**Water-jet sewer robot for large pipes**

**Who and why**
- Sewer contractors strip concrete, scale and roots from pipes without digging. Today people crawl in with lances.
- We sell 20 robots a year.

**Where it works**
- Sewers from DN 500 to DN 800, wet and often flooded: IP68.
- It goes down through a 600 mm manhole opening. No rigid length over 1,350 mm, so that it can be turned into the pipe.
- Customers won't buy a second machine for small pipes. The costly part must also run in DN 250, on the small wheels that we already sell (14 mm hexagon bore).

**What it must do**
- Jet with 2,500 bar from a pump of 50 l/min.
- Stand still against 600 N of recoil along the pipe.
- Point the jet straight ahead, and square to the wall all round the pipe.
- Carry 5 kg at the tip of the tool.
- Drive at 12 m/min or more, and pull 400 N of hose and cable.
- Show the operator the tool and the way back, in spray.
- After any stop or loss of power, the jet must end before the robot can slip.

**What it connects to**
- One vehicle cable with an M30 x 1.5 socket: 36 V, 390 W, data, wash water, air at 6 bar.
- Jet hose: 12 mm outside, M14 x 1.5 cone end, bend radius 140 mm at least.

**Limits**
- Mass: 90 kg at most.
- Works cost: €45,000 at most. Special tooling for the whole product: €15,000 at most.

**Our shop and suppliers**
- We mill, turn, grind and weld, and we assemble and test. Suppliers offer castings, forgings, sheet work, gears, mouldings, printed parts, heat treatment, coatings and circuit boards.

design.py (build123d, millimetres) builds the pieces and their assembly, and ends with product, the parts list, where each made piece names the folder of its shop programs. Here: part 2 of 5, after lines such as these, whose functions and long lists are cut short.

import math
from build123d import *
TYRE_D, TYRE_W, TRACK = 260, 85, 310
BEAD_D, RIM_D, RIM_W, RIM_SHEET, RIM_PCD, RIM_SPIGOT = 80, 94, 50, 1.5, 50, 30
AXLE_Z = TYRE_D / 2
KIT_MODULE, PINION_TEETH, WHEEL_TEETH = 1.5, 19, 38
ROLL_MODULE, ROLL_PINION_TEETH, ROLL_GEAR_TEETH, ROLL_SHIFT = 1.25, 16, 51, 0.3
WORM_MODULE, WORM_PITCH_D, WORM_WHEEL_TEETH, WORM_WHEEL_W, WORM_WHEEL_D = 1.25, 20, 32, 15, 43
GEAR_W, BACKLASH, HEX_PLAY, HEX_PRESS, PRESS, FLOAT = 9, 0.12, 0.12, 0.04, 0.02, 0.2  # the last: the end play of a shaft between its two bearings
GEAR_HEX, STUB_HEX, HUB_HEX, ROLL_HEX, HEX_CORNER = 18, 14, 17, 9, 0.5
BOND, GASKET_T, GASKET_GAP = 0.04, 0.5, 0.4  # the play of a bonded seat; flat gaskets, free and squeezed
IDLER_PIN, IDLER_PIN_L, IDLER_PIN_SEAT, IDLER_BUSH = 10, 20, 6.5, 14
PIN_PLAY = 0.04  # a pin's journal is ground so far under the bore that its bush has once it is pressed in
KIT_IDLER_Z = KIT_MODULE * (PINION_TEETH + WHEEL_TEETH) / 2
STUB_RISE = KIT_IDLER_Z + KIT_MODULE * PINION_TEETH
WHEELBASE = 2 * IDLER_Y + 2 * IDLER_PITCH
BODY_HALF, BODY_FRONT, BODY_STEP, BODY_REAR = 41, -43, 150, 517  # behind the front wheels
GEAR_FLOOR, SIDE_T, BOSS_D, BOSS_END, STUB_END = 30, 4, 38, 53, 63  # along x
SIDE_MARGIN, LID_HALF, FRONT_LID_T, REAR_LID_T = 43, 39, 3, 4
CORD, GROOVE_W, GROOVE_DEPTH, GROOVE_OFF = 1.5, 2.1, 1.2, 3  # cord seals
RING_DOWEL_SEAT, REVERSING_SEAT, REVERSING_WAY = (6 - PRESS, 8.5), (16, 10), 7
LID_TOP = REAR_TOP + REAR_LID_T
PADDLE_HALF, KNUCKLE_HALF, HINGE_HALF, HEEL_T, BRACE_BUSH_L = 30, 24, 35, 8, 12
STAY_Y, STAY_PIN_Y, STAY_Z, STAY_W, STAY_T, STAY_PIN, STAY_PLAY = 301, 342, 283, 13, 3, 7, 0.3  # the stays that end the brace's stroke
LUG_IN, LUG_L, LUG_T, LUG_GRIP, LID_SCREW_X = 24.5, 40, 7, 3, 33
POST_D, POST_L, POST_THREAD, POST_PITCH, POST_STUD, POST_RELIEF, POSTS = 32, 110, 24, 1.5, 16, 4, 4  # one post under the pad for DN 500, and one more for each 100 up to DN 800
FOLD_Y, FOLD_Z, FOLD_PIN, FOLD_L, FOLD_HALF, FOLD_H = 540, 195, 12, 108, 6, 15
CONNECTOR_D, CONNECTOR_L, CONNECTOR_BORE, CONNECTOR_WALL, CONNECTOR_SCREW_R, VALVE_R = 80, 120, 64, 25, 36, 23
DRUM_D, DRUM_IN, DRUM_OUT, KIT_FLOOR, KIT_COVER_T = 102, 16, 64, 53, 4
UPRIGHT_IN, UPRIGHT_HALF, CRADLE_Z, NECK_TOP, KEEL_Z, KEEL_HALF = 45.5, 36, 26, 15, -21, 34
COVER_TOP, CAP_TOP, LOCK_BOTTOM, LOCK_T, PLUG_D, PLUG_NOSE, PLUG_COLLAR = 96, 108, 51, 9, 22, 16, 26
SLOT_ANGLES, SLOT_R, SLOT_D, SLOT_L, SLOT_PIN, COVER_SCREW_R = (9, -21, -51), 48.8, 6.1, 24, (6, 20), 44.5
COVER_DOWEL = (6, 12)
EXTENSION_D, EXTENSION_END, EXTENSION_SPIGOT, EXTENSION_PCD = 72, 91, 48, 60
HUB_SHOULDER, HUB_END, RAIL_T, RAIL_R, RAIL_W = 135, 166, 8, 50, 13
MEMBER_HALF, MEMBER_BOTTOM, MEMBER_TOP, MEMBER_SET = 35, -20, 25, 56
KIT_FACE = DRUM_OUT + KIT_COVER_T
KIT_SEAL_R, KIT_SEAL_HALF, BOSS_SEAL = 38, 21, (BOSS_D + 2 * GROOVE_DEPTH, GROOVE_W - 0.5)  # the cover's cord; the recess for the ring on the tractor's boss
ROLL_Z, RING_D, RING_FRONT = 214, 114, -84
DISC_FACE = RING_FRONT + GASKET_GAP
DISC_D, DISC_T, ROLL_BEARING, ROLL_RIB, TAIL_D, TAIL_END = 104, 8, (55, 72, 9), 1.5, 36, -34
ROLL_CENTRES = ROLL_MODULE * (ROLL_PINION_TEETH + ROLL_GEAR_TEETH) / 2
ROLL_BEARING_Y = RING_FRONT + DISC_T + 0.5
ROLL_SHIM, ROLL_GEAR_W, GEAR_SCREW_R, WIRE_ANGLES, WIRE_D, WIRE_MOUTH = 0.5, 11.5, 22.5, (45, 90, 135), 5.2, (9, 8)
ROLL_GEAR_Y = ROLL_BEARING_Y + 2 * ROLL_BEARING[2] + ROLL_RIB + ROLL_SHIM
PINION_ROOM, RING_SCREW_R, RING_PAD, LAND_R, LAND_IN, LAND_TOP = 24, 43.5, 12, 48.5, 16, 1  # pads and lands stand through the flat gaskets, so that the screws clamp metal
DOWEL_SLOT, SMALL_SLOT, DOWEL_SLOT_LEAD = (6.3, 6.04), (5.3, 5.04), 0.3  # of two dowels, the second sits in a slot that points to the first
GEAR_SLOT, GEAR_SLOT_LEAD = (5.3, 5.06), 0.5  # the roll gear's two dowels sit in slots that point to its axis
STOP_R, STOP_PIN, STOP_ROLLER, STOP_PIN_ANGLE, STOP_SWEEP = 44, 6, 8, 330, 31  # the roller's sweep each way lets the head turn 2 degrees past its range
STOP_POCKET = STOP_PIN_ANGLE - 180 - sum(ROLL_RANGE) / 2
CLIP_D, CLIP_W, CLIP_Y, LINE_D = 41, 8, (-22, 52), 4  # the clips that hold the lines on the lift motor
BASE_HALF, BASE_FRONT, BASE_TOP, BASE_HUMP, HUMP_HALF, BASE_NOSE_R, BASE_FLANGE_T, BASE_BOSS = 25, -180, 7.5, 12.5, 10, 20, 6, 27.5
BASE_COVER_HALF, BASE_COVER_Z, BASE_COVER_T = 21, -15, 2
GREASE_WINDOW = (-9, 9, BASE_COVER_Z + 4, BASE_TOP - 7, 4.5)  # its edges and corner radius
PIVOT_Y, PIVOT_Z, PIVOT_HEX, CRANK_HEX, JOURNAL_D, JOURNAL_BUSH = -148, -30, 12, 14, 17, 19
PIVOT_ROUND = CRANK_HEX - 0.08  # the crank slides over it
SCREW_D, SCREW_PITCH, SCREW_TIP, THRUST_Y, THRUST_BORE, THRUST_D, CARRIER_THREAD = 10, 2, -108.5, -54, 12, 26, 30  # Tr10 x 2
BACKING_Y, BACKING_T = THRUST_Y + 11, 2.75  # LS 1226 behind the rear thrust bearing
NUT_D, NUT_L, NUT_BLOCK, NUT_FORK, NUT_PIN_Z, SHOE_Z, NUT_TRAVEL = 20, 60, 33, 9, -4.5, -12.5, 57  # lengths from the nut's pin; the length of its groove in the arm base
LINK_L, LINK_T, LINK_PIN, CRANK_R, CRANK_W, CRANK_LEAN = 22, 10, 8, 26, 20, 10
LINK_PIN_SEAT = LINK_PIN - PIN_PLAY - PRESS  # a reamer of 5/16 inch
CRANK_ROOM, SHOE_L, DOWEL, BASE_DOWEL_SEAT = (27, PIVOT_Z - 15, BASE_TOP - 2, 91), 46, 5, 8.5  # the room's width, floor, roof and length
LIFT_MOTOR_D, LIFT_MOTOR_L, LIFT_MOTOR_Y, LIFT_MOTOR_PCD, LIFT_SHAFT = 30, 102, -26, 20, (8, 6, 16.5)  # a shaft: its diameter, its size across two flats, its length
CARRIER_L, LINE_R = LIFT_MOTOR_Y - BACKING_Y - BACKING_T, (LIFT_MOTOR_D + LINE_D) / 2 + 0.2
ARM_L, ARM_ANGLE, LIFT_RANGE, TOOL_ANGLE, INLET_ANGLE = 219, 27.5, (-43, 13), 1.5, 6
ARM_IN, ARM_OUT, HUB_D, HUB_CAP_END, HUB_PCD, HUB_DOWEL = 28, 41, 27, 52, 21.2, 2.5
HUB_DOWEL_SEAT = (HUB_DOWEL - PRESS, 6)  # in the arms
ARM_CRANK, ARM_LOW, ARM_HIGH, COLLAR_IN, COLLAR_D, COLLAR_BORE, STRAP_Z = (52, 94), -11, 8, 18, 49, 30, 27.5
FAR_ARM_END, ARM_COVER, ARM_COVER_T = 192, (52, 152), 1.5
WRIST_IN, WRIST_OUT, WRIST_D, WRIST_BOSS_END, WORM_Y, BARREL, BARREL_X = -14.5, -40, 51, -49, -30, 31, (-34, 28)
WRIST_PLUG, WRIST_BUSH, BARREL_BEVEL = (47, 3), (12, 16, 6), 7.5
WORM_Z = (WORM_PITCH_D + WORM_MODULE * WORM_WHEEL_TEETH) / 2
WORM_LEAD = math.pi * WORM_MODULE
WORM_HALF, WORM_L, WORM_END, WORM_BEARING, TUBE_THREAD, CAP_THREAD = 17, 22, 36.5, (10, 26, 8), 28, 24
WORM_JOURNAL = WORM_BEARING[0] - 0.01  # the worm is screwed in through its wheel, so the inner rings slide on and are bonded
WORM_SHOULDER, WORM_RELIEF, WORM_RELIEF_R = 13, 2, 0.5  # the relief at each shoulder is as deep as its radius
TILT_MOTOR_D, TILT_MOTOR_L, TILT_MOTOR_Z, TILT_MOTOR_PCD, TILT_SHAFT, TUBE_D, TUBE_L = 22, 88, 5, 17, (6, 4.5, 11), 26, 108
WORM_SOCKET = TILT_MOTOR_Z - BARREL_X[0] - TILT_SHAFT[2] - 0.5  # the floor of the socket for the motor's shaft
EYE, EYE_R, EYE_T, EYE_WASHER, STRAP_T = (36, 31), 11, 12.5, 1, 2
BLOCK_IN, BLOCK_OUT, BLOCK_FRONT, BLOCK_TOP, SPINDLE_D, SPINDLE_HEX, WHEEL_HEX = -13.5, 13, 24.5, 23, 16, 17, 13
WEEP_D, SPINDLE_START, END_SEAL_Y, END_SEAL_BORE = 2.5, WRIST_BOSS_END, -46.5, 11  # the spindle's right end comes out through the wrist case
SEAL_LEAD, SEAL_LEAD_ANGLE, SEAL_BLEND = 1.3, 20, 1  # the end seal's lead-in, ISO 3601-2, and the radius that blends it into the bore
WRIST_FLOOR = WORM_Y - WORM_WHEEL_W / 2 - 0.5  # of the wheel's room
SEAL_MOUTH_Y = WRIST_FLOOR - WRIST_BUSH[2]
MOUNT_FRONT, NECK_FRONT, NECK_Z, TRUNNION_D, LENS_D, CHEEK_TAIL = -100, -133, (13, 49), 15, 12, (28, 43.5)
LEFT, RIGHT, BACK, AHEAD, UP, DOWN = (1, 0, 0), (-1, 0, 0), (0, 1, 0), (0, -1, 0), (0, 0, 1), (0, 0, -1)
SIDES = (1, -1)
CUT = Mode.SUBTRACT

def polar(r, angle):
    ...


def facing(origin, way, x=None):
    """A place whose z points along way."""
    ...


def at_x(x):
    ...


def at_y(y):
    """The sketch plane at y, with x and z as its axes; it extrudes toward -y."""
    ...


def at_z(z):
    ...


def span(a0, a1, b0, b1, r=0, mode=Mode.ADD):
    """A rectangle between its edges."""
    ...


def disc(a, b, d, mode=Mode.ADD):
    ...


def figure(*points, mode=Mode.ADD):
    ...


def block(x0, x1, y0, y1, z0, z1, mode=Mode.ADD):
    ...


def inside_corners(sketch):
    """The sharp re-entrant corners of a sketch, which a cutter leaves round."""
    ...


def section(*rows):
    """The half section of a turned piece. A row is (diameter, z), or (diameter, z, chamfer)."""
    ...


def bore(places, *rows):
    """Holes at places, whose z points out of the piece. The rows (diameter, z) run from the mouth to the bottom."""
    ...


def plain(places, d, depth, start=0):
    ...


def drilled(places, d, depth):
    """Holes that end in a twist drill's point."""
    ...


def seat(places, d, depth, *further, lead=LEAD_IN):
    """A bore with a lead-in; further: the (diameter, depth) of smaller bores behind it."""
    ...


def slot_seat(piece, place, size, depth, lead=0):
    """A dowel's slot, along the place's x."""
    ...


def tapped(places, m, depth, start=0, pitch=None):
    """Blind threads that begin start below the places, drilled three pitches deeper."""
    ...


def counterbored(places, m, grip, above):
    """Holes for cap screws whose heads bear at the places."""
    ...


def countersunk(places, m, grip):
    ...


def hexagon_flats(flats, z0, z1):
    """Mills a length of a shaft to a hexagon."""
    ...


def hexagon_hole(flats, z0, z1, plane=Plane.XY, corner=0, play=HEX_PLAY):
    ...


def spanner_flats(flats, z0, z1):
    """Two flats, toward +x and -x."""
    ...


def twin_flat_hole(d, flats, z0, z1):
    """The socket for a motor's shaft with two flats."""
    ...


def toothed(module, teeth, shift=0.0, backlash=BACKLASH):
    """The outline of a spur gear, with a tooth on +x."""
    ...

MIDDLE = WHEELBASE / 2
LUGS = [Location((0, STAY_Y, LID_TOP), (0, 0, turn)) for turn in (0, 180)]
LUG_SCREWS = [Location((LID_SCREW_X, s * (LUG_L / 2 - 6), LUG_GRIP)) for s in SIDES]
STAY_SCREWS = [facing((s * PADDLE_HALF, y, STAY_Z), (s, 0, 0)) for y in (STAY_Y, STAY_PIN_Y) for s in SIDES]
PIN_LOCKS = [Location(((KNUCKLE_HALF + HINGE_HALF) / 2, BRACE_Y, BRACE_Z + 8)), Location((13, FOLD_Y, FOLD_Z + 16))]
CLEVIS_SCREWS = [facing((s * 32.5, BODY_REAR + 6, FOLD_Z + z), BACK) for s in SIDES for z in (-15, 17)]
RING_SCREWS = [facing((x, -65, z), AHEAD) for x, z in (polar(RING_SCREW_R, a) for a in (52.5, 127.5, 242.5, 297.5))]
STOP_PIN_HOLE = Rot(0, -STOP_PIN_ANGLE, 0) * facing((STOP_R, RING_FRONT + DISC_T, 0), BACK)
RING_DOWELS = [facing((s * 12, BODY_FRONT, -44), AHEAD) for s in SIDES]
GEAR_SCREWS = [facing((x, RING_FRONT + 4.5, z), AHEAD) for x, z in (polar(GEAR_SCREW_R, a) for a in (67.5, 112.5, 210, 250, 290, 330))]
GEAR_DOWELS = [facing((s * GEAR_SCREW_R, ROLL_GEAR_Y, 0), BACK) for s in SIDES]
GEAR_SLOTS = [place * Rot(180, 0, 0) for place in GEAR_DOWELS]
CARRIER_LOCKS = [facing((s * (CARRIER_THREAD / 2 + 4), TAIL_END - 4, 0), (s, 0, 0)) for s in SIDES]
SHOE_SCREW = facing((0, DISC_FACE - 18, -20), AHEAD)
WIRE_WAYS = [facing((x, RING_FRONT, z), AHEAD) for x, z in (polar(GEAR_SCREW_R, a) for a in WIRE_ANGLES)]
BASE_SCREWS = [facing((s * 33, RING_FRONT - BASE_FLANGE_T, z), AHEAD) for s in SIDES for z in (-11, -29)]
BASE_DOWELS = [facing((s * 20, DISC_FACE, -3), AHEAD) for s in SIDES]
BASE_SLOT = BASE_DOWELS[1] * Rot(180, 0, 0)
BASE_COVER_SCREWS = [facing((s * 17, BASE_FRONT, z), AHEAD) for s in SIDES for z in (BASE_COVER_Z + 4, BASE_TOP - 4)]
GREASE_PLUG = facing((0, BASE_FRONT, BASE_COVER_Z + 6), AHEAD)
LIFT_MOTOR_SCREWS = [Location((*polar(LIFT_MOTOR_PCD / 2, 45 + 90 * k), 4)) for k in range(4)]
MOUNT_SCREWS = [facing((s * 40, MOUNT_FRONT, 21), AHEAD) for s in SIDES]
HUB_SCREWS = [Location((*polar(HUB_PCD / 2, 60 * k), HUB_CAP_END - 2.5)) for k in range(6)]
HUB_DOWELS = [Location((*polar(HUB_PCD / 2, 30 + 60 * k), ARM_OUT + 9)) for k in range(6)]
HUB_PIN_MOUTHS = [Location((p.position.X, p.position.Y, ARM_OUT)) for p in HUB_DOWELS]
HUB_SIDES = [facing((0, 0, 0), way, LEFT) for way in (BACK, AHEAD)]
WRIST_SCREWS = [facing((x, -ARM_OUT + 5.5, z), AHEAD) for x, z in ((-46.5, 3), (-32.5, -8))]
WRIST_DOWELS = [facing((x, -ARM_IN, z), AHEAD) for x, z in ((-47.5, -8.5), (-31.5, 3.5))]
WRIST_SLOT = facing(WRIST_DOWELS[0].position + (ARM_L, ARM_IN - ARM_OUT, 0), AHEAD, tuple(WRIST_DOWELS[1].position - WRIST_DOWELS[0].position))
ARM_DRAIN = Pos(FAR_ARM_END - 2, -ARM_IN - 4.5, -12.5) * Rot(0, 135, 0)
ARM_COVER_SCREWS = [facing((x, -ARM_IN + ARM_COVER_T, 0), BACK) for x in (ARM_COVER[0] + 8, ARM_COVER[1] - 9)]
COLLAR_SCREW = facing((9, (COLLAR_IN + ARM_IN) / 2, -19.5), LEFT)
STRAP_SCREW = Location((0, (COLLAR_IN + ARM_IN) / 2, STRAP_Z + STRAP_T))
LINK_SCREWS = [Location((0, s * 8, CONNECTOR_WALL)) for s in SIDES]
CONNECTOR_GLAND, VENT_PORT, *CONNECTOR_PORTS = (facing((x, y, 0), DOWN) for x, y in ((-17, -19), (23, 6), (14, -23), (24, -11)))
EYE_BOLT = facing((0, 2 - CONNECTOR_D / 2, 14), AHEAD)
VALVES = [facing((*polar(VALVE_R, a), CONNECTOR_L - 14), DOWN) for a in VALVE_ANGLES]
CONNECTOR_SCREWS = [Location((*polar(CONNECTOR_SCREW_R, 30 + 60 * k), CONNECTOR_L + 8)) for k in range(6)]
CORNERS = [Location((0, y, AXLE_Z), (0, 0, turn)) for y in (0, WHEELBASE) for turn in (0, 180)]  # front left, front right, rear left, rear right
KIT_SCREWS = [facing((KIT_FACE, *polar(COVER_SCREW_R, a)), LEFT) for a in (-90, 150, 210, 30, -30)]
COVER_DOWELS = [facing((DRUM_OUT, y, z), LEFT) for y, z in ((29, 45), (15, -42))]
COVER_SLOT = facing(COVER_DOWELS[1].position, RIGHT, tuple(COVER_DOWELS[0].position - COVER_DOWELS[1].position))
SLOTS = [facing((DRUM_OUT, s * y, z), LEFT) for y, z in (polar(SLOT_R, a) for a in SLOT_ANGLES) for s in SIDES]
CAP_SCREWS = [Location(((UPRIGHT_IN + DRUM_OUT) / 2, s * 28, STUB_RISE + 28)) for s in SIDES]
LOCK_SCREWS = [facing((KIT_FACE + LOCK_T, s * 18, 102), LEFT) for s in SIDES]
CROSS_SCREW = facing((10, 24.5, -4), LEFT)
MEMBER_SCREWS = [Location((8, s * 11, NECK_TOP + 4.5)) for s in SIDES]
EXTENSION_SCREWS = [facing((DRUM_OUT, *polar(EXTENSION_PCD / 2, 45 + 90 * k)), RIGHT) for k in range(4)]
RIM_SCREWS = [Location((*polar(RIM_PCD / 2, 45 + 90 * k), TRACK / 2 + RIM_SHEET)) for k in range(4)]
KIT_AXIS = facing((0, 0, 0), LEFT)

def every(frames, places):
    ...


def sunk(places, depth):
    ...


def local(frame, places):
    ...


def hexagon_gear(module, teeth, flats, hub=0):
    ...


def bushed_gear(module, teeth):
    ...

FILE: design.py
def make_stay_lug():
    """It stands on the lid, and its screws go through that into the housing."""
    eye = STAY_Z - LID_TOP
    with BuildPart() as lug:
        block(LUG_IN, LID_HALF, -LUG_L / 2, LUG_L / 2, 0, LUG_T)
        with BuildSketch(at_x(LUG_IN)):
            span(-STAY_W / 2, STAY_W / 2, 0, eye)
            disc(0, eye, STAY_W)
        extrude(amount=PADDLE_HALF - LUG_IN)
        plain(local(LUGS[0], STAY_SCREWS[:1]), 5, PADDLE_HALF - LUG_IN)
        counterbored(LUG_SCREWS, 4, LUG_GRIP, LUG_T - LUG_GRIP)
    return lug.part


def make_brace_post():
    """It stands on z = 0, with a stud below and a thread of the same size on top. The stud's relief is rounded into the shoulder."""
    neck = POST_THREAD - 2.3
    with BuildPart() as post:
        revolve(section((0, -POST_STUD), (POST_THREAD, -POST_STUD, 1), (POST_THREAD, -POST_RELIEF), (neck, 1 - POST_RELIEF), (neck, 0), (POST_D, 0, 0.3), (POST_D, POST_L, 0.3), (0, POST_L)), Axis.Z)
        fillet(post.edges().filter_by_position(Axis.Z, 0, 0).sort_by(SortBy.RADIUS)[0], 1)
        spanner_flats(27, 10, 26)
        tapped([Pos(0, 0, POST_L)], POST_THREAD, POST_STUD + 3, pitch=POST_PITCH)
    return post.part


def make_fold_clevis():
    with BuildPart() as clevis:
        with BuildSketch(at_y(BODY_REAR + 6)):
            span(-40, 40, FOLD_Z - 25, FOLD_Z + 27, 5)
        extrude(amount=6)
        with BuildSketch(at_x(-20)):
            span(BODY_REAR + 6, FOLD_Y, FOLD_Z - 25, FOLD_Z + 16)
            span(FOLD_Y, FOLD_Y + 16, FOLD_Z - 25, FOLD_Z)
            disc(FOLD_Y, FOLD_Z, 32)
        extrude(amount=40)
        with BuildSketch(at_z(FOLD_Z - FOLD_H)):
            span(-FOLD_HALF - 0.2, FOLD_HALF + 0.2, BODY_REAR + 5, FOLD_Y + 25, 4.2)
        extrude(amount=FOLD_H + 27, mode=CUT)
        plain([facing((20, FOLD_Y, FOLD_Z), LEFT)], FOLD_PIN - PRESS, 40)
        plain(CLEVIS_SCREWS, 6.6, 6)
        plain(PIN_LOCKS[1:], 5, 16)
    return clevis.part


def make_fold_link():
    """The pin lies at the origin; the heel rests on the clevis's floor."""
    with BuildPart() as link:
        with BuildSketch(at_x(-FOLD_HALF)):
            disc(0, 0, 2 * FOLD_H - 2)
            figure((0, 1 - FOLD_H), (8, -FOLD_H), (FOLD_L + 3, -FOLD_H), (FOLD_L + 3, FOLD_H), (8, FOLD_H), (0, FOLD_H - 1))
        extrude(amount=2 * FOLD_HALF)
        seat([facing((FOLD_HALF, 0, 0), LEFT)], FOLD_PIN + 2, 2 * FOLD_HALF)
        tapped([facing((0, FOLD_L + 3, s * 8), BACK) for s in SIDES], 6, 14.5)
    return link.part

def make_connector_housing():
    """z runs back from its front face; -y is up."""
    with BuildPart() as housing:
        revolve(section((0, 0), (CONNECTOR_D, 0, 2), (CONNECTOR_D, CONNECTOR_L, 0.5), (CONNECTOR_BORE, CONNECTOR_L, 1), (CONNECTOR_BORE, CONNECTOR_WALL), (0, CONNECTOR_WALL)), Axis.Z)
        tapped(CONNECTOR_SCREWS, 4, 9.5, 8)
        with BuildSketch():
            span(-FOLD_HALF - 0.1, FOLD_HALF + 0.1, -FOLD_H - 5, FOLD_H + 5, 4.5)
        extrude(amount=3, mode=CUT)
        plain(LINK_SCREWS, 6.6, CONNECTOR_WALL)
        bore([CONNECTOR_GLAND], (12, 0), (12, -10), (10.5, -10), (10.5, -CONNECTOR_WALL))
        bore(CONNECTOR_PORTS, (8, 0), (8, -6), (7, -6), (7, -CONNECTOR_WALL))
        bore([VENT_PORT], (5, 0), (5, -6), (4.2, -6), (4.2, -CONNECTOR_WALL))
        block(-20, 20, -CONNECTOR_D, EYE_BOLT.position.Y, 0, 2 * EYE_BOLT.position.Z, CUT)
        tapped([EYE_BOLT], 10, 19.3, pitch=1.5)
    return housing.part


def make_connector_cap():
    """It slides in without turning, with its lines connected."""
    end, spigot = CONNECTOR_L, CONNECTOR_BORE - 0.06
    with BuildPart() as cap:
        revolve(section((30, end - 14), (spigot, end - 14, 1), (spigot, end - 7.6), (CONNECTOR_BORE - 4, end - 7.6), (CONNECTOR_BORE - 4, end - 4.4), (spigot, end - 4.4), (spigot, end),
                        (CONNECTOR_D, end), (CONNECTOR_D, end + 8, 0.4), (30, end + 8)), Axis.Z)
        tapped(VALVES, 8, 8, pitch=1)
        plain(CONNECTOR_SCREWS, 4.5, 8)
    return cap.part


# ---------------------------------------------------------------- lift kit
def kit_outline(top):
    """The drum and its upright, seen along the axle."""
    with BuildSketch() as outline:
        Circle(DRUM_D / 2)
        span(-UPRIGHT_HALF, UPRIGHT_HALF, 0, top)
        fillet(inside_corners(outline), 20)
    return outline.sketch


def kit_seal_outline(grow=0):
    """The line of the cord round the kit's three gears."""
    with BuildSketch() as outline:
        Circle(KIT_SEAL_R + grow)
        span(-KIT_SEAL_HALF - grow, KIT_SEAL_HALF + grow, 0, STUB_RISE)
        disc(0, STUB_RISE, 2 * (KIT_SEAL_HALF + grow))
        fillet(inside_corners(outline), 10 - grow)
    return outline.sketch


def gear_room(teeth):
    return KIT_MODULE * (teeth + 2) + 2


def make_kit_housing():
    """Its gear room is packed with grease. A cord, two gaskets and the rings on boss and lock plug seal it."""
    with BuildPart() as housing:
        extrude(at_x(DRUM_IN) * kit_outline(STUB_RISE), amount=DRUM_OUT - DRUM_IN)
        block(0, UPRIGHT_IN, -DRUM_D, DRUM_D, CRADLE_Z, STUB_RISE, CUT)
        with BuildSketch(at_x(0)):
            figure((-UPRIGHT_HALF, -UPRIGHT_HALF), (UPRIGHT_HALF, -UPRIGHT_HALF), (UPRIGHT_HALF, 1), (22, NECK_TOP), (-22, NECK_TOP), (-UPRIGHT_HALF, 1))
        extrude(amount=DRUM_IN)
        with BuildSketch(at_y(DRUM_D)):
            figure((0, KEEL_Z), (0, -DRUM_D / 2), (KEEL_HALF, -DRUM_D / 2))
        extrude(amount=2 * DRUM_D, mode=CUT)
        with BuildSketch(at_x(DRUM_OUT)):
            for z, teeth in ((0, WHEEL_TEETH), (KIT_IDLER_Z, PINION_TEETH), (STUB_RISE, PINION_TEETH)):
                disc(0, z, gear_room(teeth))
        extrude(amount=KIT_FLOOR - DRUM_OUT, mode=CUT)
        plain(SLOTS, SLOT_D, SLOT_L)
        plain([facing((KIT_FLOOR + 0.5, 0, STUB_RISE), LEFT)], BOSS_D, KIT_FLOOR + 0.5 - UPRIGHT_IN)
        plain([facing((UPRIGHT_IN, 0, STUB_RISE), RIGHT)], *BOSS_SEAL)
        seat([facing((KIT_FLOOR, 0, 0), LEFT)], 35, 10 + FLOAT, (29, 12))  # 6003
        seat([facing((KIT_FLOOR, 0, KIT_IDLER_Z), LEFT)], IDLER_PIN - PRESS, KIT_FLOOR - UPRIGHT_IN)
        seat([facing((0, 0, 0), RIGHT)], IDLER_PIN, IDLER_PIN_L / 2 + 0.5)
        counterbored([CROSS_SCREW], 6, 10, KIT_FLOOR - 10)
        tapped([Rot(0, 0, 180) * CROSS_SCREW], 6, 11.5, 10)
        tapped(KIT_SCREWS, 4, 9.5, KIT_COVER_T)
        seat(COVER_DOWELS, COVER_DOWEL[0] - PRESS, COVER_DOWEL[1] - KIT_COVER_T + 0.5, lead=0.3)
        tapped(CAP_SCREWS, 6, 13.5, 28)
        tapped(MEMBER_SCREWS, 5, 9, 4.5)
    return housing.part


def make_kit_cap():
    with BuildPart() as cap:
        with BuildSketch(at_y(UPRIGHT_HALF)):
            figure((UPRIGHT_IN, STUB_RISE + GASKET_GAP), (DRUM_OUT, STUB_RISE + GASKET_GAP), (DRUM_OUT, COVER_TOP + 0.3), (KIT_FACE, COVER_TOP + 0.3), (KIT_FACE, CAP_TOP), (UPRIGHT_IN, CAP_TOP))
        extrude(amount=2 * UPRIGHT_HALF)
        chamfer(cap.edges().group_by(Axis.Z)[-1].filter_by(Axis.X), 4)
        bore([facing((DRUM_OUT, 0, STUB_RISE), LEFT)], (gear_room(PINION_TEETH), 0), (gear_room(PINION_TEETH), KIT_FLOOR + 0.5 - DRUM_OUT), (BOSS_D, KIT_FLOOR + 0.5 - DRUM_OUT), (BOSS_D, UPRIGHT_IN - DRUM_OUT))
        plain([facing((UPRIGHT_IN, 0, STUB_RISE), RIGHT)], *BOSS_SEAL)
        counterbored(CAP_SCREWS, 6, 28, CAP_TOP - STUB_RISE - 28)
        tapped(LOCK_SCREWS, 4, 8.5, LOCK_T)
    return cap.part


def make_cap_gasket():
    """One each side of the boss, between kit housing and cap."""
    with BuildPart() as gasket:
        with BuildSketch():
            span(UPRIGHT_IN, DRUM_OUT, BOSS_SEAL[0] / 2, UPRIGHT_HALF)
            span(UPRIGHT_IN + BOSS_SEAL[1], DRUM_OUT, BOSS_D / 2, UPRIGHT_HALF)
            disc(CAP_SCREWS[0].position.X, CAP_SCREWS[0].position.Y, 6.6, CUT)
        extrude(amount=GASKET_T)
    return gasket.part


def make_kit_cover():
    """Two dowels keep the extension's bearing in line with the drum's; the upper one takes the wheel's load in shear."""
    with BuildPart() as cover:
        extrude(at_x(DRUM_OUT) * kit_outline(COVER_TOP), amount=KIT_COVER_T)
        extrude(at_x(DRUM_OUT) * (kit_seal_outline(GROOVE_W / 2) - kit_seal_outline(-GROOVE_W / 2)), amount=GROOVE_DEPTH, mode=CUT)
        seat([facing((KIT_FACE, 0, 0), LEFT)], EXTENSION_SPIGOT, KIT_COVER_T)
        seat([facing((KIT_FACE, 0, STUB_RISE), LEFT)], PLUG_NOSE + 0.2, KIT_COVER_T)
        seat([facing((DRUM_OUT, 0, KIT_IDLER_Z), RIGHT)], IDLER_PIN, 2.5)
        seat([COVER_DOWELS[0] * Rot(180, 0, 0)], COVER_DOWEL[0], KIT_COVER_T, lead=0.3)
        slot_seat(cover, COVER_SLOT, DOWEL_SLOT, KIT_COVER_T, DOWEL_SLOT_LEAD)
        countersunk(KIT_SCREWS + EXTENSION_SCREWS, 4, KIT_COVER_T)
    return cover.part


def make_lock_plate():
    with BuildPart() as plate:
        with BuildSketch(at_x(KIT_FACE)):
            span(-UPRIGHT_HALF + 2, UPRIGHT_HALF - 2, LOCK_BOTTOM, CAP_TOP, 4)
        extrude(amount=LOCK_T)
        with BuildSketch(at_x(KIT_FACE + LOCK_T)):
            for s in SIDES:
                span(s * 15, s * 30, LOCK_BOTTOM + 5, COVER_TOP - 6, 3.5)
        extrude(amount=-2, mode=CUT)
        seat([facing((KIT_FACE, 0, STUB_RISE), RIGHT)], PLUG_COLLAR, 2, (PLUG_D, LOCK_T))
        countersunk(LOCK_SCREWS, 4, LOCK_T)
    return plate.part


def make_lock_plug():
    """It pegs the lock plate to the cover; its collar is shut in between the two."""
    face, nose, floor, groove = KIT_FACE + LOCK_T, PLUG_NOSE + 0.1, PLUG_NOSE + 0.2 - 2 * GROOVE_DEPTH, DRUM_OUT + 1
    with BuildPart() as plug:
        revolve(section((0, STUB_END + 0.3), (nose, STUB_END + 0.3, 0.4), (nose, groove), (floor, groove), (floor, groove + 2), (nose, groove + 2), (nose, KIT_FACE), (PLUG_COLLAR - 0.5, KIT_FACE), (PLUG_COLLAR - 0.5, KIT_FACE + 1.9),
                        (PLUG_D - 0.2, KIT_FACE + 1.9), (PLUG_D - 0.2, face + 6, 1.5), (12, face + 6), (12, face + 4), (0, face + 4)), Axis.Z)
    return plug.part


def make_extension():
    bearing = 42
    with BuildPart() as extension:
        revolve(section((bearing, DRUM_OUT + 1, 0.4), (EXTENSION_SPIGOT - BOND, DRUM_OUT + 1, 0.4), (EXTENSION_SPIGOT - BOND, KIT_FACE), (EXTENSION_D, KIT_FACE), (EXTENSION_D, EXTENSION_END, 0.6),
                        (35, EXTENSION_END, 0.6), (35, DRUM_OUT + 13), (bearing, DRUM_OUT + 13)), Axis.Z)  # 6004, two lip seals
        tapped(local(KIT_AXIS, EXTENSION_SCREWS), 4, 9.5, KIT_COVER_T)
    return extension.part


def make_wheel_shaft():
    with BuildPart() as shaft:
        revolve(section((0, KIT_FLOOR - 10), (17.01, KIT_FLOOR - 10, 0.5), (17.01, KIT_FLOOR), (20.6, KIT_FLOOR), (20.6, STUB_END), (25, STUB_END), (25, DRUM_OUT + 1), (20.01, DRUM_OUT + 1), (20.01, DRUM_OUT + 13),
                        (19.95, DRUM_OUT + 13.5), (19.95, HUB_END - 4.5), (15, HUB_END - 0.5), (0, HUB_END - 0.5)), Axis.Z)
        hexagon_flats(GEAR_HEX, KIT_FLOOR, STUB_END)
        hexagon_flats(HUB_HEX, HUB_SHOULDER, HUB_END)
        tapped([Pos(0, 0, HUB_END - 0.5)], 8, 18)
    return shaft.part


def make_wheel_gear():
    return hexagon_gear(KIT_MODULE, WHEEL_TEETH, GEAR_HEX, 24)


def make_kit_idler():
    return bushed_gear(KIT_MODULE, PINION_TEETH)


def make_stub_pinion():
    return hexagon_gear(KIT_MODULE, PINION_TEETH, STUB_HEX)


def make_hub():
    web = TRACK / 2 - RIM_SHEET
    with BuildPart() as hub:
        revolve(section((20, EXTENSION_END + 1, 0.6), (EXTENSION_D, EXTENSION_END + 1, 0.6), (EXTENSION_D, web, 3), (RIM_SPIGOT - 0.1, web), (RIM_SPIGOT - 0.1, HUB_END, 0.6),
                        (HUB_HEX, HUB_END), (HUB_HEX, HUB_SHOULDER, 0.6), (20, HUB_SHOULDER)), Axis.Z)
        hexagon_hole(HUB_HEX, HUB_SHOULDER, HUB_END)
        tapped(RIM_SCREWS, 6, 14.5, 2 * RIM_SHEET)
    return hub.part


def make_hub_lock():
    """A knurled screw: the wheel comes off without tools. A rubber washer, captive on its neck, keeps it from shaking loose."""
    with BuildPart() as screw:
        revolve(section((0, -16), (8, -16, 0.8), (8, -2.5), (6.2, -2.5), (6.2, 0), (28, 0, 0.6), (28, 9, 0.6), (0, 9)), Axis.Z)
    return screw.part


def make_central_member():
    """About the middle of the wheelbase, at the height of the wheel axes."""
    with BuildPart() as member:
        with BuildSketch(at_y(MIDDLE - MEMBER_SET)):
            span(-MEMBER_HALF, MEMBER_HALF, MEMBER_BOTTOM, MEMBER_TOP)
        extrude(amount=WHEELBASE - 2 * MEMBER_SET)
        chamfer(member.edges().filter_by(Axis.Y).group_by(Axis.Z)[-1], 6)
        with BuildSketch(at_z(NECK_TOP)):
            span(0.2 - DRUM_IN, DRUM_IN - 0.2, -MIDDLE - 19, MIDDLE + 19, 4)
        extrude(amount=MEMBER_TOP - NECK_TOP)
        counterbored(local(Pos(0, MIDDLE, AXLE_Z), every(CORNERS, MEMBER_SCREWS)), 5, 4.5, MEMBER_TOP - NECK_TOP - 4.5)
    return member.part


def make_side_rail():
    """Flat, about the middle of the wheelbase; each end wraps an extension."""
    with BuildPart() as rail:
        with BuildSketch() as outline:
            for s in SIDES:
                disc(s * MIDDLE, 0, 2 * RAIL_R)
            span(-MIDDLE, MIDDLE, 8, 24)
            fillet(inside_corners(outline), 30)
            for s in SIDES:
                disc(s * MIDDLE, 0, 2 * (RAIL_R - RAIL_W), CUT)
                figure((s * MIDDLE, 0), *[(s * (MIDDLE - x), y) for x, y in (polar(2 * RAIL_R, a) for a in (70, 140, 230, 315))], mode=CUT)
                for x, y in (polar(COVER_SCREW_R, a) for a in (30, -30)):
                    disc(s * (MIDDLE - x), y, 4.5, CUT)
        extrude(amount=RAIL_T)
    return rail.part


# ---------------------------------------------------------------- roll module; its turned pieces have z along the robot's y
ROLL_TURNED = facing((0, 0, 0), BACK)


def make_roll_housing():
    """The head's stop pin runs in the groove of its floor, and pushes a roller to either end of a deeper pocket."""
    rear, floor, bearing, rib = BODY_FRONT - GASKET_GAP, ROLL_BEARING_Y, ROLL_BEARING[1] - PRESS, ROLL_BEARING_Y + ROLL_BEARING[2]
    with BuildPart() as ring:
        revolve(section((DISC_D + 0.4, RING_FRONT, 1), (RING_D, RING_FRONT, 1.5), (RING_D, rear, 0.3), (bearing, rear, 0.5), (bearing, rib + ROLL_RIB), (bearing - 5, rib + ROLL_RIB), (bearing - 5, rib),
                        (bearing, rib), (bearing, floor, 0.5), (DISC_D + 0.4, floor)), Axis.Z)
        with BuildSketch(at_z(rear)):
            for p in local(ROLL_TURNED, RING_SCREWS):
                disc(p.position.X, p.position.Y, RING_PAD)
        extrude(amount=GASKET_GAP)
        with BuildSketch(at_z(floor)):
            Circle(STOP_R + STOP_PIN / 2 + 0.3)
            Circle(STOP_R - STOP_PIN / 2 - 0.3, mode=CUT)
        extrude(amount=4.5, mode=CUT)
        with BuildSketch(at_z(floor)):
            SlotArc(Edge.make_three_point_arc(*[polar(STOP_R, a - STOP_POCKET) for a in (-STOP_SWEEP, 0, STOP_SWEEP)]), STOP_ROLLER + 0.2)
        extrude(amount=STOP_ROLLER, mode=CUT)
        plain(local(ROLL_TURNED, [facing((0, rear, ROLL_CENTRES), BACK)]), PINION_ROOM, ROLL_GEAR_W + ROLL_SHIM)
        counterbored(local(ROLL_TURNED, RING_SCREWS), 6, 22, 11)
        hole, slot = [p * Rot(180, 0, 0) for p in local(ROLL_TURNED, sunk(RING_DOWELS, -GASKET_GAP))]
        seat([hole], 6, RING_DOWEL_SEAT[1])
        slot_seat(ring, slot, DOWEL_SLOT, RING_DOWEL_SEAT[1], DOWEL_SLOT_LEAD)
    return ring.part


def make_roll_gasket():
    with BuildPart() as gasket:
        with BuildSketch():
            Circle(RING_D / 2)
            Rectangle(2 * BODY_HALF, 2 * RING_D, mode=Mode.INTERSECT)
            Circle(ROLL_BEARING[1] / 2 - 1, mode=CUT)
            disc(0, ROLL_CENTRES, PINION_ROOM, CUT)
            for places, d in ((RING_SCREWS, RING_PAD + 0.6), (RING_DOWELS, 6.6)):
                for p in places:
                    disc(p.position.X, p.position.Z, d, CUT)
        extrude(amount=GASKET_T)
    return gasket.part


def crank_room(grow=0):
    """The arm base's hollow, seen along the roll axis."""
    wide, floor, roof, _ = CRANK_ROOM
    with BuildSketch() as room:
        span(-wide / 2 - grow, wide / 2 + grow, floor - grow, roof + grow, 8.5 + grow)
    return room.sketch


def base_lands(grow=0):
    """The two faces by which the arm base bears on the head, seen along the roll axis."""
    with BuildSketch() as lands:
        for s in SIDES:
            span(s * (LAND_IN - grow), s * DISC_D, -DISC_D, LAND_TOP + grow)
        Circle(LAND_R + grow, mode=Mode.INTERSECT)
        fillet(lands.vertices(), 2 + grow)
    return lands.sketch


def make_head_gasket():
    """Between the roll head and both arm base and camera mount. It runs round the base's lands, and shuts in the gear screws and the ways to the ring screws."""
    with BuildPart() as gasket:
        with BuildSketch():
            Circle(DISC_D / 2 - 0.5)
            add(crank_room(0.2), mode=CUT)
            add(base_lands(0.3), mode=CUT)
            Circle(NUT_D / 2 + 0.4, mode=CUT)
            for p in WIRE_WAYS:
                disc(p.position.X, p.position.Z, WIRE_MOUTH[0], CUT)
            for p in MOUNT_SCREWS:
                disc(p.position.X, p.position.Z, 6.6, CUT)
        extrude(amount=GASKET_T)
    return gasket.part


def make_roll_head():
    """The gear bottoms on its hub; the shim between gear and rear bearing is chosen to give the pair its preload."""
    back, hub, groove = RING_FRONT + DISC_T, ROLL_BEARING[0] + 0.01, RING_FRONT + 2.5
    with BuildPart() as head:
        revolve(section((NUT_D, DISC_FACE, 0.5), (DISC_D, DISC_FACE, 0.5), (DISC_D, groove), (DISC_D - 3.8, groove), (DISC_D - 3.8, groove + 3.2), (DISC_D, groove + 3.2), (DISC_D, back, 0.5), (60, back), (60, ROLL_BEARING_Y),
                        (hub, ROLL_BEARING_Y), (hub, ROLL_GEAR_Y, 0.3), (TAIL_D - 0.03, ROLL_GEAR_Y), (TAIL_D - 0.03, TAIL_END, 0.5), (CARRIER_THREAD, TAIL_END), (CARRIER_THREAD, BACKING_Y + 1),
                        (THRUST_D + 0.2, BACKING_Y + 1), (THRUST_D + 0.2, THRUST_Y), (THRUST_BORE + 1, THRUST_Y), (THRUST_BORE + 1, THRUST_Y - 3), (NUT_D, THRUST_Y - 3)), Axis.Z)
        counterbored(local(ROLL_TURNED, GEAR_SCREWS), 4, 24, 4.5)
        bore(local(ROLL_TURNED, WIRE_WAYS), (WIRE_MOUTH[0], 0), (WIRE_MOUTH[0], -WIRE_MOUTH[1]), (WIRE_D, -WIRE_MOUTH[1]), (WIRE_D, RING_FRONT - ROLL_GEAR_Y))
        plain(local(ROLL_TURNED, BASE_SCREWS), 6, DISC_T, BASE_FLANGE_T)
        plain(local(ROLL_TURNED, MOUNT_SCREWS), 5, DISC_T, RING_FRONT - MOUNT_FRONT)
        plain(local(ROLL_TURNED, sunk(RING_SCREWS, RING_FRONT + 65)), 10.5, DISC_T)  # the ring screws go in through these
        plain(local(ROLL_TURNED, GEAR_DOWELS + BASE_DOWELS), DOWEL - PRESS, 8.5)
        plain(local(ROLL_TURNED, [STOP_PIN_HOLE]), STOP_PIN - PRESS, 6)
        plain(local(ROLL_TURNED, sunk(CARRIER_LOCKS, -1)), 4, 6)
        tapped(local(ROLL_TURNED, [SHOE_SCREW]), 4, 8.5, 18)
    return head.part


def make_roll_gear():
    """Its bore alone centres it; the dowels bear on the flanks of its slots, and take torque only."""
    with BuildPart() as gear:
        extrude(at_z(ROLL_GEAR_Y) * toothed(ROLL_MODULE, ROLL_GEAR_TEETH, -ROLL_SHIFT), amount=ROLL_GEAR_W)
        seat([facing((0, 0, ROLL_GEAR_Y), DOWN)], TAIL_D, ROLL_GEAR_W)
        plain(local(ROLL_TURNED, GEAR_SCREWS), 4, 40)
        plain(local(ROLL_TURNED, WIRE_WAYS), WIRE_D, 45)
        for place in local(ROLL_TURNED, GEAR_SLOTS):
            slot_seat(gear, place, GEAR_SLOT, ROLL_GEAR_W, GEAR_SLOT_LEAD)
    return gear.part


def make_roll_pinion():
    with BuildPart() as pinion:
        extrude(toothed(ROLL_MODULE, ROLL_PINION_TEETH, ROLL_SHIFT), amount=ROLL_GEAR_W - 0.5)
        hexagon_hole(ROLL_HEX, 0, ROLL_GEAR_W, corner=HEX_CORNER)
    return pinion.part


def make_motor_carrier():
    """The lift motor's face lies at the origin. Its thread preloads the screw's thrust bearings, through a thick washer that bridges its counterbores; two set screws lock it against the motor's torque."""
    with BuildPart() as carrier:
        revolve(section((14, 0), (LIFT_MOTOR_D, 0, 0.4), (LIFT_MOTOR_D, 6), (CARRIER_THREAD - 1.6, 6), (CARRIER_THREAD - 1.6, 8), (CARRIER_THREAD, 8), (CARRIER_THREAD, CARRIER_L, 0.7),
                        (THRUST_BORE + 0.5, CARRIER_L), (THRUST_BORE + 0.5, 2.2), (14, 2.2)), Axis.Z)
        counterbored(LIFT_MOTOR_SCREWS, 3, 4, CARRIER_L - 4)
    return carrier.part


def make_cable_clip():
    """It holds the three lines down on the lift motor, clear of the roll motor that they pass under."""
    with BuildPart() as clip:
        with BuildSketch():
            Circle(CLIP_D / 2)
            Circle(LIFT_MOTOR_D / 2 + 0.05, mode=CUT)
            for angle in WIRE_ANGLES:
                with Locations(polar(LINE_R - LINE_D / 2, -angle)):
                    SlotCenterToCenter(LINE_D, LINE_D + 0.2, rotation=-angle, mode=CUT)
        extrude(amount=CLIP_W)
    return clip.part


def make_lift_screw():
    journal, end, floor = THRUST_BORE - 0.03, LIFT_MOTOR_Y - 5, LIFT_MOTOR_Y - LIFT_SHAFT[2] - 0.5
    with BuildPart() as screw:
        revolve(section((0, SCREW_TIP), (SCREW_D, SCREW_TIP, 1.2), (SCREW_D, THRUST_Y - 3), (7.4, THRUST_Y - 3), (7.4, THRUST_Y + 0.2), (journal, THRUST_Y + 0.2), (journal, THRUST_Y + 4), (THRUST_D - 1, THRUST_Y + 4, 0.3),
                        (THRUST_D - 1, THRUST_Y + 7, 0.3), (journal, THRUST_Y + 7), (journal, end, 0.4), (LIFT_SHAFT[1], end), (LIFT_SHAFT[1], floor - 2), (0, floor - 2)), Axis.Z)
        twin_flat_hole(*LIFT_SHAFT[:2], floor, end)
    return screw.part


def make_lift_nut():
    """z runs back from its pin, and +y is down. Its flat belly slides on the shoe; the screw never comes into its fork."""
    half, belly = NUT_D / 2 - 0.03, -SHOE_Z
    with BuildPart() as nut:
        with BuildSketch(at_z(-LINK_PIN)):
            Circle(half)
            span(-half, half, 0, belly)
        extrude(amount=LINK_PIN + NUT_BLOCK)
        with BuildSketch(at_x(-NUT_D / 2)):
            disc(-NUT_PIN_Z, 0, 2 * LINK_PIN)
            figure((-NUT_PIN_Z - LINK_PIN, 0), (belly, 0), (belly, NUT_BLOCK), (-NUT_D / 2, NUT_BLOCK), (-NUT_D / 2, NUT_FORK))
        extrude(amount=NUT_D, mode=Mode.INTERSECT)
        revolve(section((0, NUT_BLOCK), (2 * half, NUT_BLOCK), (2 * half, NUT_L, 0.5), (0, NUT_L)), Axis.Z)
        block(-LINK_T / 2 - 0.1, LINK_T / 2 + 0.1, -NUT_D, NUT_D, -NUT_FORK, NUT_FORK, CUT)
        plain([Pos(0, 0, NUT_L)], SCREW_D, NUT_L - NUT_FORK)
        plain([facing((NUT_D / 2, -NUT_PIN_Z, 0), LEFT)], LINK_PIN_SEAT, NUT_D)
    return nut.part


def make_nut_shoe():
    """It stands on the floor of the crank room and bears the nut against the link's sideways pull."""
    with BuildPart() as shoe:
        with BuildSketch(at_y(DISC_FACE)):
            add(crank_room(-0.06))
            span(-NUT_D, NUT_D, SHOE_Z - 0.04, NUT_D, mode=CUT)
        extrude(amount=SHOE_L)
        with BuildSketch(at_y(DISC_FACE - SHOE_L)):
            disc(0, SHOE_Z + LINK_T - 2, 2 * LINK_T)
        extrude(amount=-16, mode=CUT)  # the link dips into this hollow at the top of the stroke
        counterbored([SHOE_SCREW], 4, 18, SHOE_L - 18)
    return shoe.part

def make_lift_link():
    with BuildPart() as link:
        with BuildSketch():
            with Locations((LINK_L / 2, 0)):
                SlotCenterToCenter(LINK_L, 2 * LINK_PIN)
            for x in (0, LINK_L):
                disc(x, 0, LINK_PIN + 2, CUT)
        extrude(amount=LINK_T / 2, both=True)
    return link.part


def make_link_pin():
    """One in the nut and one in the crank."""
    with BuildPart() as pin:
        revolve(section((0, -CRANK_W / 2), (LINK_PIN - PIN_PLAY, -CRANK_W / 2, 0.6), (LINK_PIN - PIN_PLAY, CRANK_W / 2, 0.6), (0, CRANK_W / 2)), Axis.Z)
    return pin.part


def make_crank():
    """The pivot lies at the origin, the pin on +x. It is pressed on the pivot shaft."""
    with BuildPart() as crank:
        with BuildSketch():
            Circle(13)
            disc(CRANK_R, 0, 15)
            figure((2.7, -12.7), (CRANK_R + 1.6, -7.3), (CRANK_R + 1.6, 7.3), (2.7, 12.7))
            disc(CRANK_R, 0, LINK_PIN_SEAT, CUT)
        extrude(amount=CRANK_W / 2, both=True)
        block(11.6, CRANK_R + 8, -13, 13, -LINK_T / 2 - 0.1, LINK_T / 2 + 0.1, CUT)
        hexagon_hole(CRANK_HEX, -CRANK_W, CRANK_W, Plane.XY.rotated((0, 0, -CRANK_TO_ARM)), play=0)
    return crank.part


CRANK_TO_ARM = 90 - CRANK_LEAN - ARM_ANGLE - sum(LIFT_RANGE) / 2  # the crank leans forward in the middle of the stroke, which gives it 24 mm of lever at both ends


def make_arm_base():
    """Its two lands bear on the head through the gasket; two dowels keep the nut's bores in line and take the roll's torque."""
    bottom = -RING_D / 2
    with BuildPart() as base:
        with BuildSketch(at_x(-BASE_HALF)) as side:
            span(BASE_FRONT, RING_FRONT - BASE_FLANGE_T, bottom, BASE_TOP)
            fillet(side.vertices().group_by(Axis.X)[0].sort_by(Axis.Y)[0], BASE_NOSE_R)
        extrude(amount=2 * BASE_HALF)
        with BuildSketch(at_y(RING_FRONT)):
            Circle(RING_D / 2 - 0.2)
        extrude(amount=RING_FRONT - BASE_FRONT, mode=Mode.INTERSECT)
        with BuildSketch(at_y(RING_FRONT)):
            Circle(DISC_D / 2)
            span(-DISC_D, DISC_D, 4, DISC_D, mode=CUT)
            span(-BASE_HALF, BASE_HALF, 0, BASE_TOP)
        extrude(amount=BASE_FLANGE_T)
        extrude(at_y(DISC_FACE) * base_lands(), amount=GASKET_GAP)
        with BuildSketch(at_y(RING_FRONT)) as hump:
            span(-HUMP_HALF, HUMP_HALF, BASE_TOP, BASE_HUMP)
            chamfer(hump.vertices().group_by(Axis.Y)[-1], 2)
        extrude(amount=NUT_TRAVEL + 2)
        with BuildSketch(at_x(-BASE_BOSS)):
            disc(PIVOT_Y, PIVOT_Z, HUB_D)
        extrude(amount=2 * BASE_BOSS)
        extrude(at_y(RING_FRONT) * crank_room(), amount=CRANK_ROOM[3], mode=CUT)
        plain([facing((0, RING_FRONT, 0), BACK)], NUT_D + 0.1, NUT_TRAVEL)
        seat([facing((s * BASE_BOSS, PIVOT_Y, PIVOT_Z), (s, 0, 0)) for s in SIDES], JOURNAL_BUSH + 0.4, 2.2, (JOURNAL_BUSH, BASE_BOSS), lead=0.3)
        with BuildSketch(at_y(BASE_FRONT)):
            span(-BASE_COVER_HALF - 0.3, BASE_COVER_HALF + 0.3, BASE_COVER_Z - 0.3, BASE_TOP + 5, 3.3)
        extrude(amount=-BASE_COVER_T - GASKET_GAP, mode=CUT)
        with BuildSketch(at_y(BASE_FRONT)):
            span(*GREASE_WINDOW)
        extrude(amount=-11, mode=CUT)
        tapped(BASE_COVER_SCREWS, 3, 7, BASE_COVER_T + GASKET_GAP)
        countersunk(BASE_SCREWS, 6, BASE_FLANGE_T + GASKET_GAP)
        seat([BASE_DOWELS[0] * Rot(180, 0, 0)], DOWEL, BASE_DOWEL_SEAT, lead=0.3)
        slot_seat(base, BASE_SLOT, SMALL_SLOT, BASE_DOWEL_SEAT, DOWEL_SLOT_LEAD)
    return base.part


def make_base_cover():
    with BuildPart() as cover:
        with BuildSketch(at_y(BASE_FRONT)):
            span(-BASE_COVER_HALF, BASE_COVER_HALF, BASE_COVER_Z, BASE_TOP, 3)
        extrude(amount=-BASE_COVER_T)
        countersunk(BASE_COVER_SCREWS, 3, BASE_COVER_T)
        plain([GREASE_PLUG], 3, BASE_COVER_T)
    return cover.part


def make_cover_gasket():
    with BuildPart() as gasket:
        with BuildSketch():
            span(-BASE_COVER_HALF, BASE_COVER_HALF, BASE_COVER_Z, BASE_TOP, 3)
            span(*GREASE_WINDOW, CUT)
            for p in BASE_COVER_SCREWS:
                disc(p.position.X, p.position.Z, 3.4, CUT)
        extrude(amount=GASKET_T)
    return gasket.part


# ---------------------------------------------------------------- arm and wrist
def make_pivot_shaft():
    """Crank and hubs are pressed on its three hexagons; the round lengths between them lead the crank on and centre the hubs."""
    end, hub = HUB_CAP_END - 4.5, ARM_IN - 1.5
    half = [(16.3, CRANK_W / 2 - 1.2), (PIVOT_ROUND, CRANK_W / 2), (PIVOT_ROUND, end - 2), (PIVOT_HEX - 1, end), (0, end)]
    with BuildPart() as shaft:
        revolve(section(*[(d, -z) for d, z in half[::-1]], *half), Axis.Z)
        hexagon_flats(CRANK_HEX + HEX_PRESS, -CRANK_W / 2, CRANK_W / 2)
        for z0, z1 in ((-end, -hub), (hub, end)):
            hexagon_flats(PIVOT_HEX + HEX_PRESS, z0, z1)
        tapped([facing((0, 0, s * end), (0, 0, s)) for s in SIDES], 5, 10)
    return shaft.part


def make_pivot_hub():
    """The pivot screw draws it up against the crank."""
    start, step, floor, tight = CRANK_W / 2, ARM_IN - 1, HUB_CAP_END - 4, PIVOT_ROUND - PRESS
    with BuildPart() as hub:
        revolve(section((tight, start, 0.3), (JOURNAL_D - 0.04, start, 0.4), (JOURNAL_D - 0.04, ARM_OUT), (HUB_D, ARM_OUT, 0.3), (HUB_D, floor), (HUB_D + 1, floor + 0.5), (HUB_D + 1, HUB_CAP_END, 0.5),
                        (15.4, HUB_CAP_END), (15.4, floor), (PIVOT_HEX - 0.1, floor), (PIVOT_HEX - 0.1, step + 1), (tight, step)), Axis.Z)
        hexagon_hole(PIVOT_HEX, step, floor, play=0)
        counterbored(HUB_SCREWS, 2, HUB_CAP_END - 2.5 - ARM_OUT, 2.5)
        bore(HUB_DOWELS, (3.2, 2), (3.2, 0), (HUB_DOWEL, 0), (HUB_DOWEL, -9))
    return hub.part


def arm_root(side):
    """The bore, threads and pin holes by which a pivot hub holds an arm. The pin holes are drilled and reamed through the hub, once that is screwed on."""
    seat([side * Pos(0, 0, ARM_OUT)], JOURNAL_D, ARM_OUT - ARM_IN, lead=0.3)
    tapped(every([side], HUB_SCREWS), 2, 4.5, HUB_CAP_END - 2.5 - ARM_OUT)
    drilled(every([side], HUB_PIN_MOUTHS), *HUB_DOWEL_SEAT)


def make_left_arm():
    """Cranked inward; its slit collar clamps the inlet block, and the strap screw pegs it."""
    with BuildPart() as arm:
        with BuildSketch(at_y(ARM_OUT)) as side:
            Circle(HUB_D / 2)
            span(0, ARM_L, ARM_LOW, ARM_HIGH)
            disc(ARM_L, 0, COLLAR_D)
            fillet([v for v in inside_corners(side) if v.X > ARM_L / 2], 25)
            fillet(inside_corners(side), 8)
            span(ARM_L - 6, ARM_L + 6, 0, STRAP_Z)
            fillet(inside_corners(side), 3.2)
        extrude(amount=ARM_OUT - COLLAR_IN)
        with BuildSketch(at_z(-COLLAR_D)):
            figure((-HUB_D, ARM_IN), (ARM_CRANK[0] - 3, ARM_IN), (ARM_CRANK[1] - 3, COLLAR_IN), (ARM_L + COLLAR_D, COLLAR_IN), (ARM_L + COLLAR_D, ARM_IN), (ARM_CRANK[1] + 3, ARM_IN), (ARM_CRANK[0] + 3, ARM_OUT), (-HUB_D, ARM_OUT))
        extrude(amount=2 * COLLAR_D, mode=Mode.INTERSECT)
        arm_root(HUB_SIDES[0])
        seat([facing((ARM_L, ARM_IN, 0), BACK)], COLLAR_BORE, ARM_IN - COLLAR_IN)
        block(ARM_L - 1.1, ARM_L + 1.1, COLLAR_IN, ARM_IN, -COLLAR_D, 0, CUT)
        wrist = Pos(ARM_L, 0, 0)
        counterbored([wrist * COLLAR_SCREW], 4, 9, 15)
        tapped([wrist * COLLAR_SCREW], 4, 8.5, 9)
        plain([wrist * STRAP_SCREW], 4, STRAP_Z - COLLAR_BORE / 2 + 1, STRAP_T)
    return arm.part


def make_right_arm():
    with BuildPart() as arm:
        with BuildSketch(at_y(-ARM_IN)) as side:
            Circle(HUB_D / 2)
            figure((0, -10), (FAR_ARM_END - 4, -14.5), (FAR_ARM_END, -10.5), (FAR_ARM_END, ARM_HIGH), (170, ARM_HIGH), (70, 12), (0, 12))
            fillet([v for v in inside_corners(side) if v.X < HUB_D], 8)
        extrude(amount=ARM_OUT - ARM_IN)
        arm_root(HUB_SIDES[1])
        with BuildSketch(at_y(-ARM_IN)):
            span(ARM_COVER[0] + 15, ARM_COVER[1] - 16, -6, 5.5, 4.5)
        extrude(amount=8, mode=CUT)
        tapped(ARM_COVER_SCREWS, 4, 7.5, ARM_COVER_T)
        counterbored(every([Pos(ARM_L, 0, 0)], WRIST_SCREWS), 4, ARM_OUT - ARM_IN - 5.5, 5.5)
        plain(sunk([Pos(ARM_L, 0, 0) * WRIST_DOWELS[1]], ARM_IN - ARM_OUT), DOWEL, ARM_OUT - ARM_IN)
        slot_seat(arm, WRIST_SLOT, SMALL_SLOT, ARM_OUT - ARM_IN)
        plain([ARM_DRAIN], 3, 4.5)
    return arm.part


def make_arm_cover():
    with BuildPart() as cover:
        with BuildSketch():
            span(*ARM_COVER, -8, 8, 3)
            for p in ARM_COVER_SCREWS:
                disc(p.position.X, 0, 4.5, CUT)
        extrude(amount=ARM_COVER_T)
    return cover.part


def make_wrist_case():
    """The tilt axis lies at the origin. The worm lies above the wheel, and the eye stands upright in the working pose."""
    low, high, outer, room = WORM_Z - BARREL / 2, WORM_Z + BARREL / 2, WORM_Y - BARREL / 2, WRIST_IN - WRIST_FLOOR
    waist, mouth = -WRIST_D / 2 - 0.5, END_SEAL_BORE + 2 * SEAL_LEAD * math.tan(math.radians(SEAL_LEAD_ANGLE))
    with BuildPart() as case:
        with BuildSketch(at_y(WRIST_IN)):
            Circle(WRIST_D / 2)
            figure((BARREL_X[0], high), (BARREL_X[0], low), (waist, low), polar(WRIST_D / 2 - 0.5, 195), polar(WRIST_D / 2 - 0.5, -5), (BARREL_X[1], low), (BARREL_X[1], high))
        extrude(amount=WRIST_IN - WRIST_OUT)
        with BuildSketch(at_y(WRIST_IN)) as tail:
            figure((-52, -13), (-30, -13), polar(WRIST_D / 2, 250), (0, 0), (waist, low), (BARREL_X[0], low), (BARREL_X[0], ARM_HIGH), (-52, ARM_HIGH))
            fillet([v for v in inside_corners(tail) if v.Y > 0], 3.2)
        extrude(amount=WRIST_IN + ARM_IN)
        with BuildSketch(at_y(WRIST_IN)):
            disc(*EYE, 2 * EYE_R)
            x, z = polar(EYE_R, -ARM_ANGLE)
            figure((EYE[0] + x, EYE[1] + z), (EYE[0] - 3, EYE[1] + EYE_R - 0.5), (BARREL_X[1] - 8, high), (10, 5), (19, -13))
        extrude(amount=EYE_T)
        block(*BARREL_X, outer, WORM_Y, low, high)
        with BuildSketch(at_x(BARREL_X[0])):
            figure((outer, high), (outer + BARREL_BEVEL, high), (outer, high - BARREL_BEVEL))
        extrude(amount=BARREL_X[1] - BARREL_X[0], mode=CUT)
        with BuildSketch(at_y(WRIST_OUT)):
            Circle(10)
        extrude(amount=WRIST_OUT - WRIST_BOSS_END)
        seat([facing((0, WRIST_IN, 0), BACK)], *WRIST_PLUG, (WORM_WHEEL_D + 1, room), (WRIST_BUSH[1], room + WRIST_BUSH[2]), lead=0.3)
        bore([facing((0, SEAL_MOUTH_Y, 0), BACK)], (mouth, 0), (END_SEAL_BORE, -SEAL_LEAD), (END_SEAL_BORE, WRIST_BOSS_END - SEAL_MOUTH_Y))
        fillet(case.edges(Select.LAST).group_by(Axis.Y)[2], SEAL_BLEND)
        worm = facing((BARREL_X[0], WORM_Y, WORM_Z), RIGHT)
        end = BARREL_X[0] - WORM_HALF - WORM_BEARING[2]
        bore([worm], (TUBE_THREAD, 0), (TUBE_THREAD, -7), (TUBE_THREAD - 1, -7), (TUBE_THREAD - 1, -8.7), (WORM_BEARING[1], -8.7), (WORM_BEARING[1], end), (20, end), (20, end - 1))
        bore([facing((EYE[0], WRIST_IN, EYE[1]), BACK)], (2 * EYE_R + 1, 0), (2 * EYE_R + 1, -EYE_WASHER), (6.6, -EYE_WASHER), (6.6, -EYE_T))
        plain(WRIST_SCREWS, 4, ARM_IN + WRIST_IN, ARM_OUT - ARM_IN - 5.5)
        plain(WRIST_DOWELS, DOWEL - PRESS, 10.5)
    return case.part


def make_wrist_plug():
    """A bronze plug that closes the wrist case and bears the spindle; z is the robot's x."""
    inner, d, t = WORM_Y + WORM_WHEEL_W / 2 + 0.2, WRIST_PLUG[0] - BOND, WRIST_PLUG[1]
    with BuildPart() as plug:
        revolve(section((SPINDLE_D, inner), (24, inner), (24, WRIST_IN - t), (d, WRIST_IN - t, 0.3), (d, WRIST_IN), (SPINDLE_D, WRIST_IN, 0.5)), Axis.Z)
    return plug.part


def make_worm():
    """One right-hand start; z runs toward the motor, and a gap lies on +x at z = 0."""
    tip, root, end, journal = WORM_PITCH_D + 2 * WORM_MODULE, WORM_PITCH_D - 2.5 * WORM_MODULE, WORM_HALF + WORM_BEARING[2], WORM_JOURNAL
    neck, land = journal - 2 * WORM_RELIEF_R, WORM_HALF + WORM_RELIEF
    gap = lambda d: WORM_LEAD / 4 + (d - WORM_PITCH_D) / 2 * math.tan(math.radians(20))
    with BuildPart() as worm:
        revolve(section((0, -end), (journal, -end, 0.4), (journal, -land), (neck, WORM_RELIEF_R - land), (neck, -WORM_HALF), (WORM_SHOULDER, -WORM_HALF), (WORM_SHOULDER, -WORM_L / 2, 0.6), (tip, -WORM_L / 2),
                        (tip, WORM_L / 2), (WORM_SHOULDER, WORM_L / 2, 0.6), (WORM_SHOULDER, WORM_HALF), (neck, WORM_HALF), (neck, land - WORM_RELIEF_R), (journal, land),
                        (journal, WORM_END, 0.4), (TILT_SHAFT[1], WORM_END), (TILT_SHAFT[1], WORM_SOCKET - 2), (0, WORM_SOCKET - 2)), Axis.Z)
        fillet([worm.edges().filter_by(GeomType.CIRCLE).filter_by_position(Axis.Z, s * WORM_HALF, s * WORM_HALF).sort_by(SortBy.RADIUS)[0] for s in SIDES], WORM_RELIEF_R)
        groove = section((root, -gap(root)), (tip + 1, -gap(tip + 1)), (tip + 1, gap(tip + 1)), (root, gap(root)))
        turn = Solid.sweep(groove, Wire([Edge.make_helix(WORM_LEAD, WORM_LEAD, WORM_PITCH_D / 2)]), is_frenet=True)
        for k in range(-4, 4):
            add(Pos(0, 0, k * WORM_LEAD) * turn, mode=CUT)
        twin_flat_hole(*TILT_SHAFT[:2], WORM_SOCKET, WORM_END)
    return worm.part
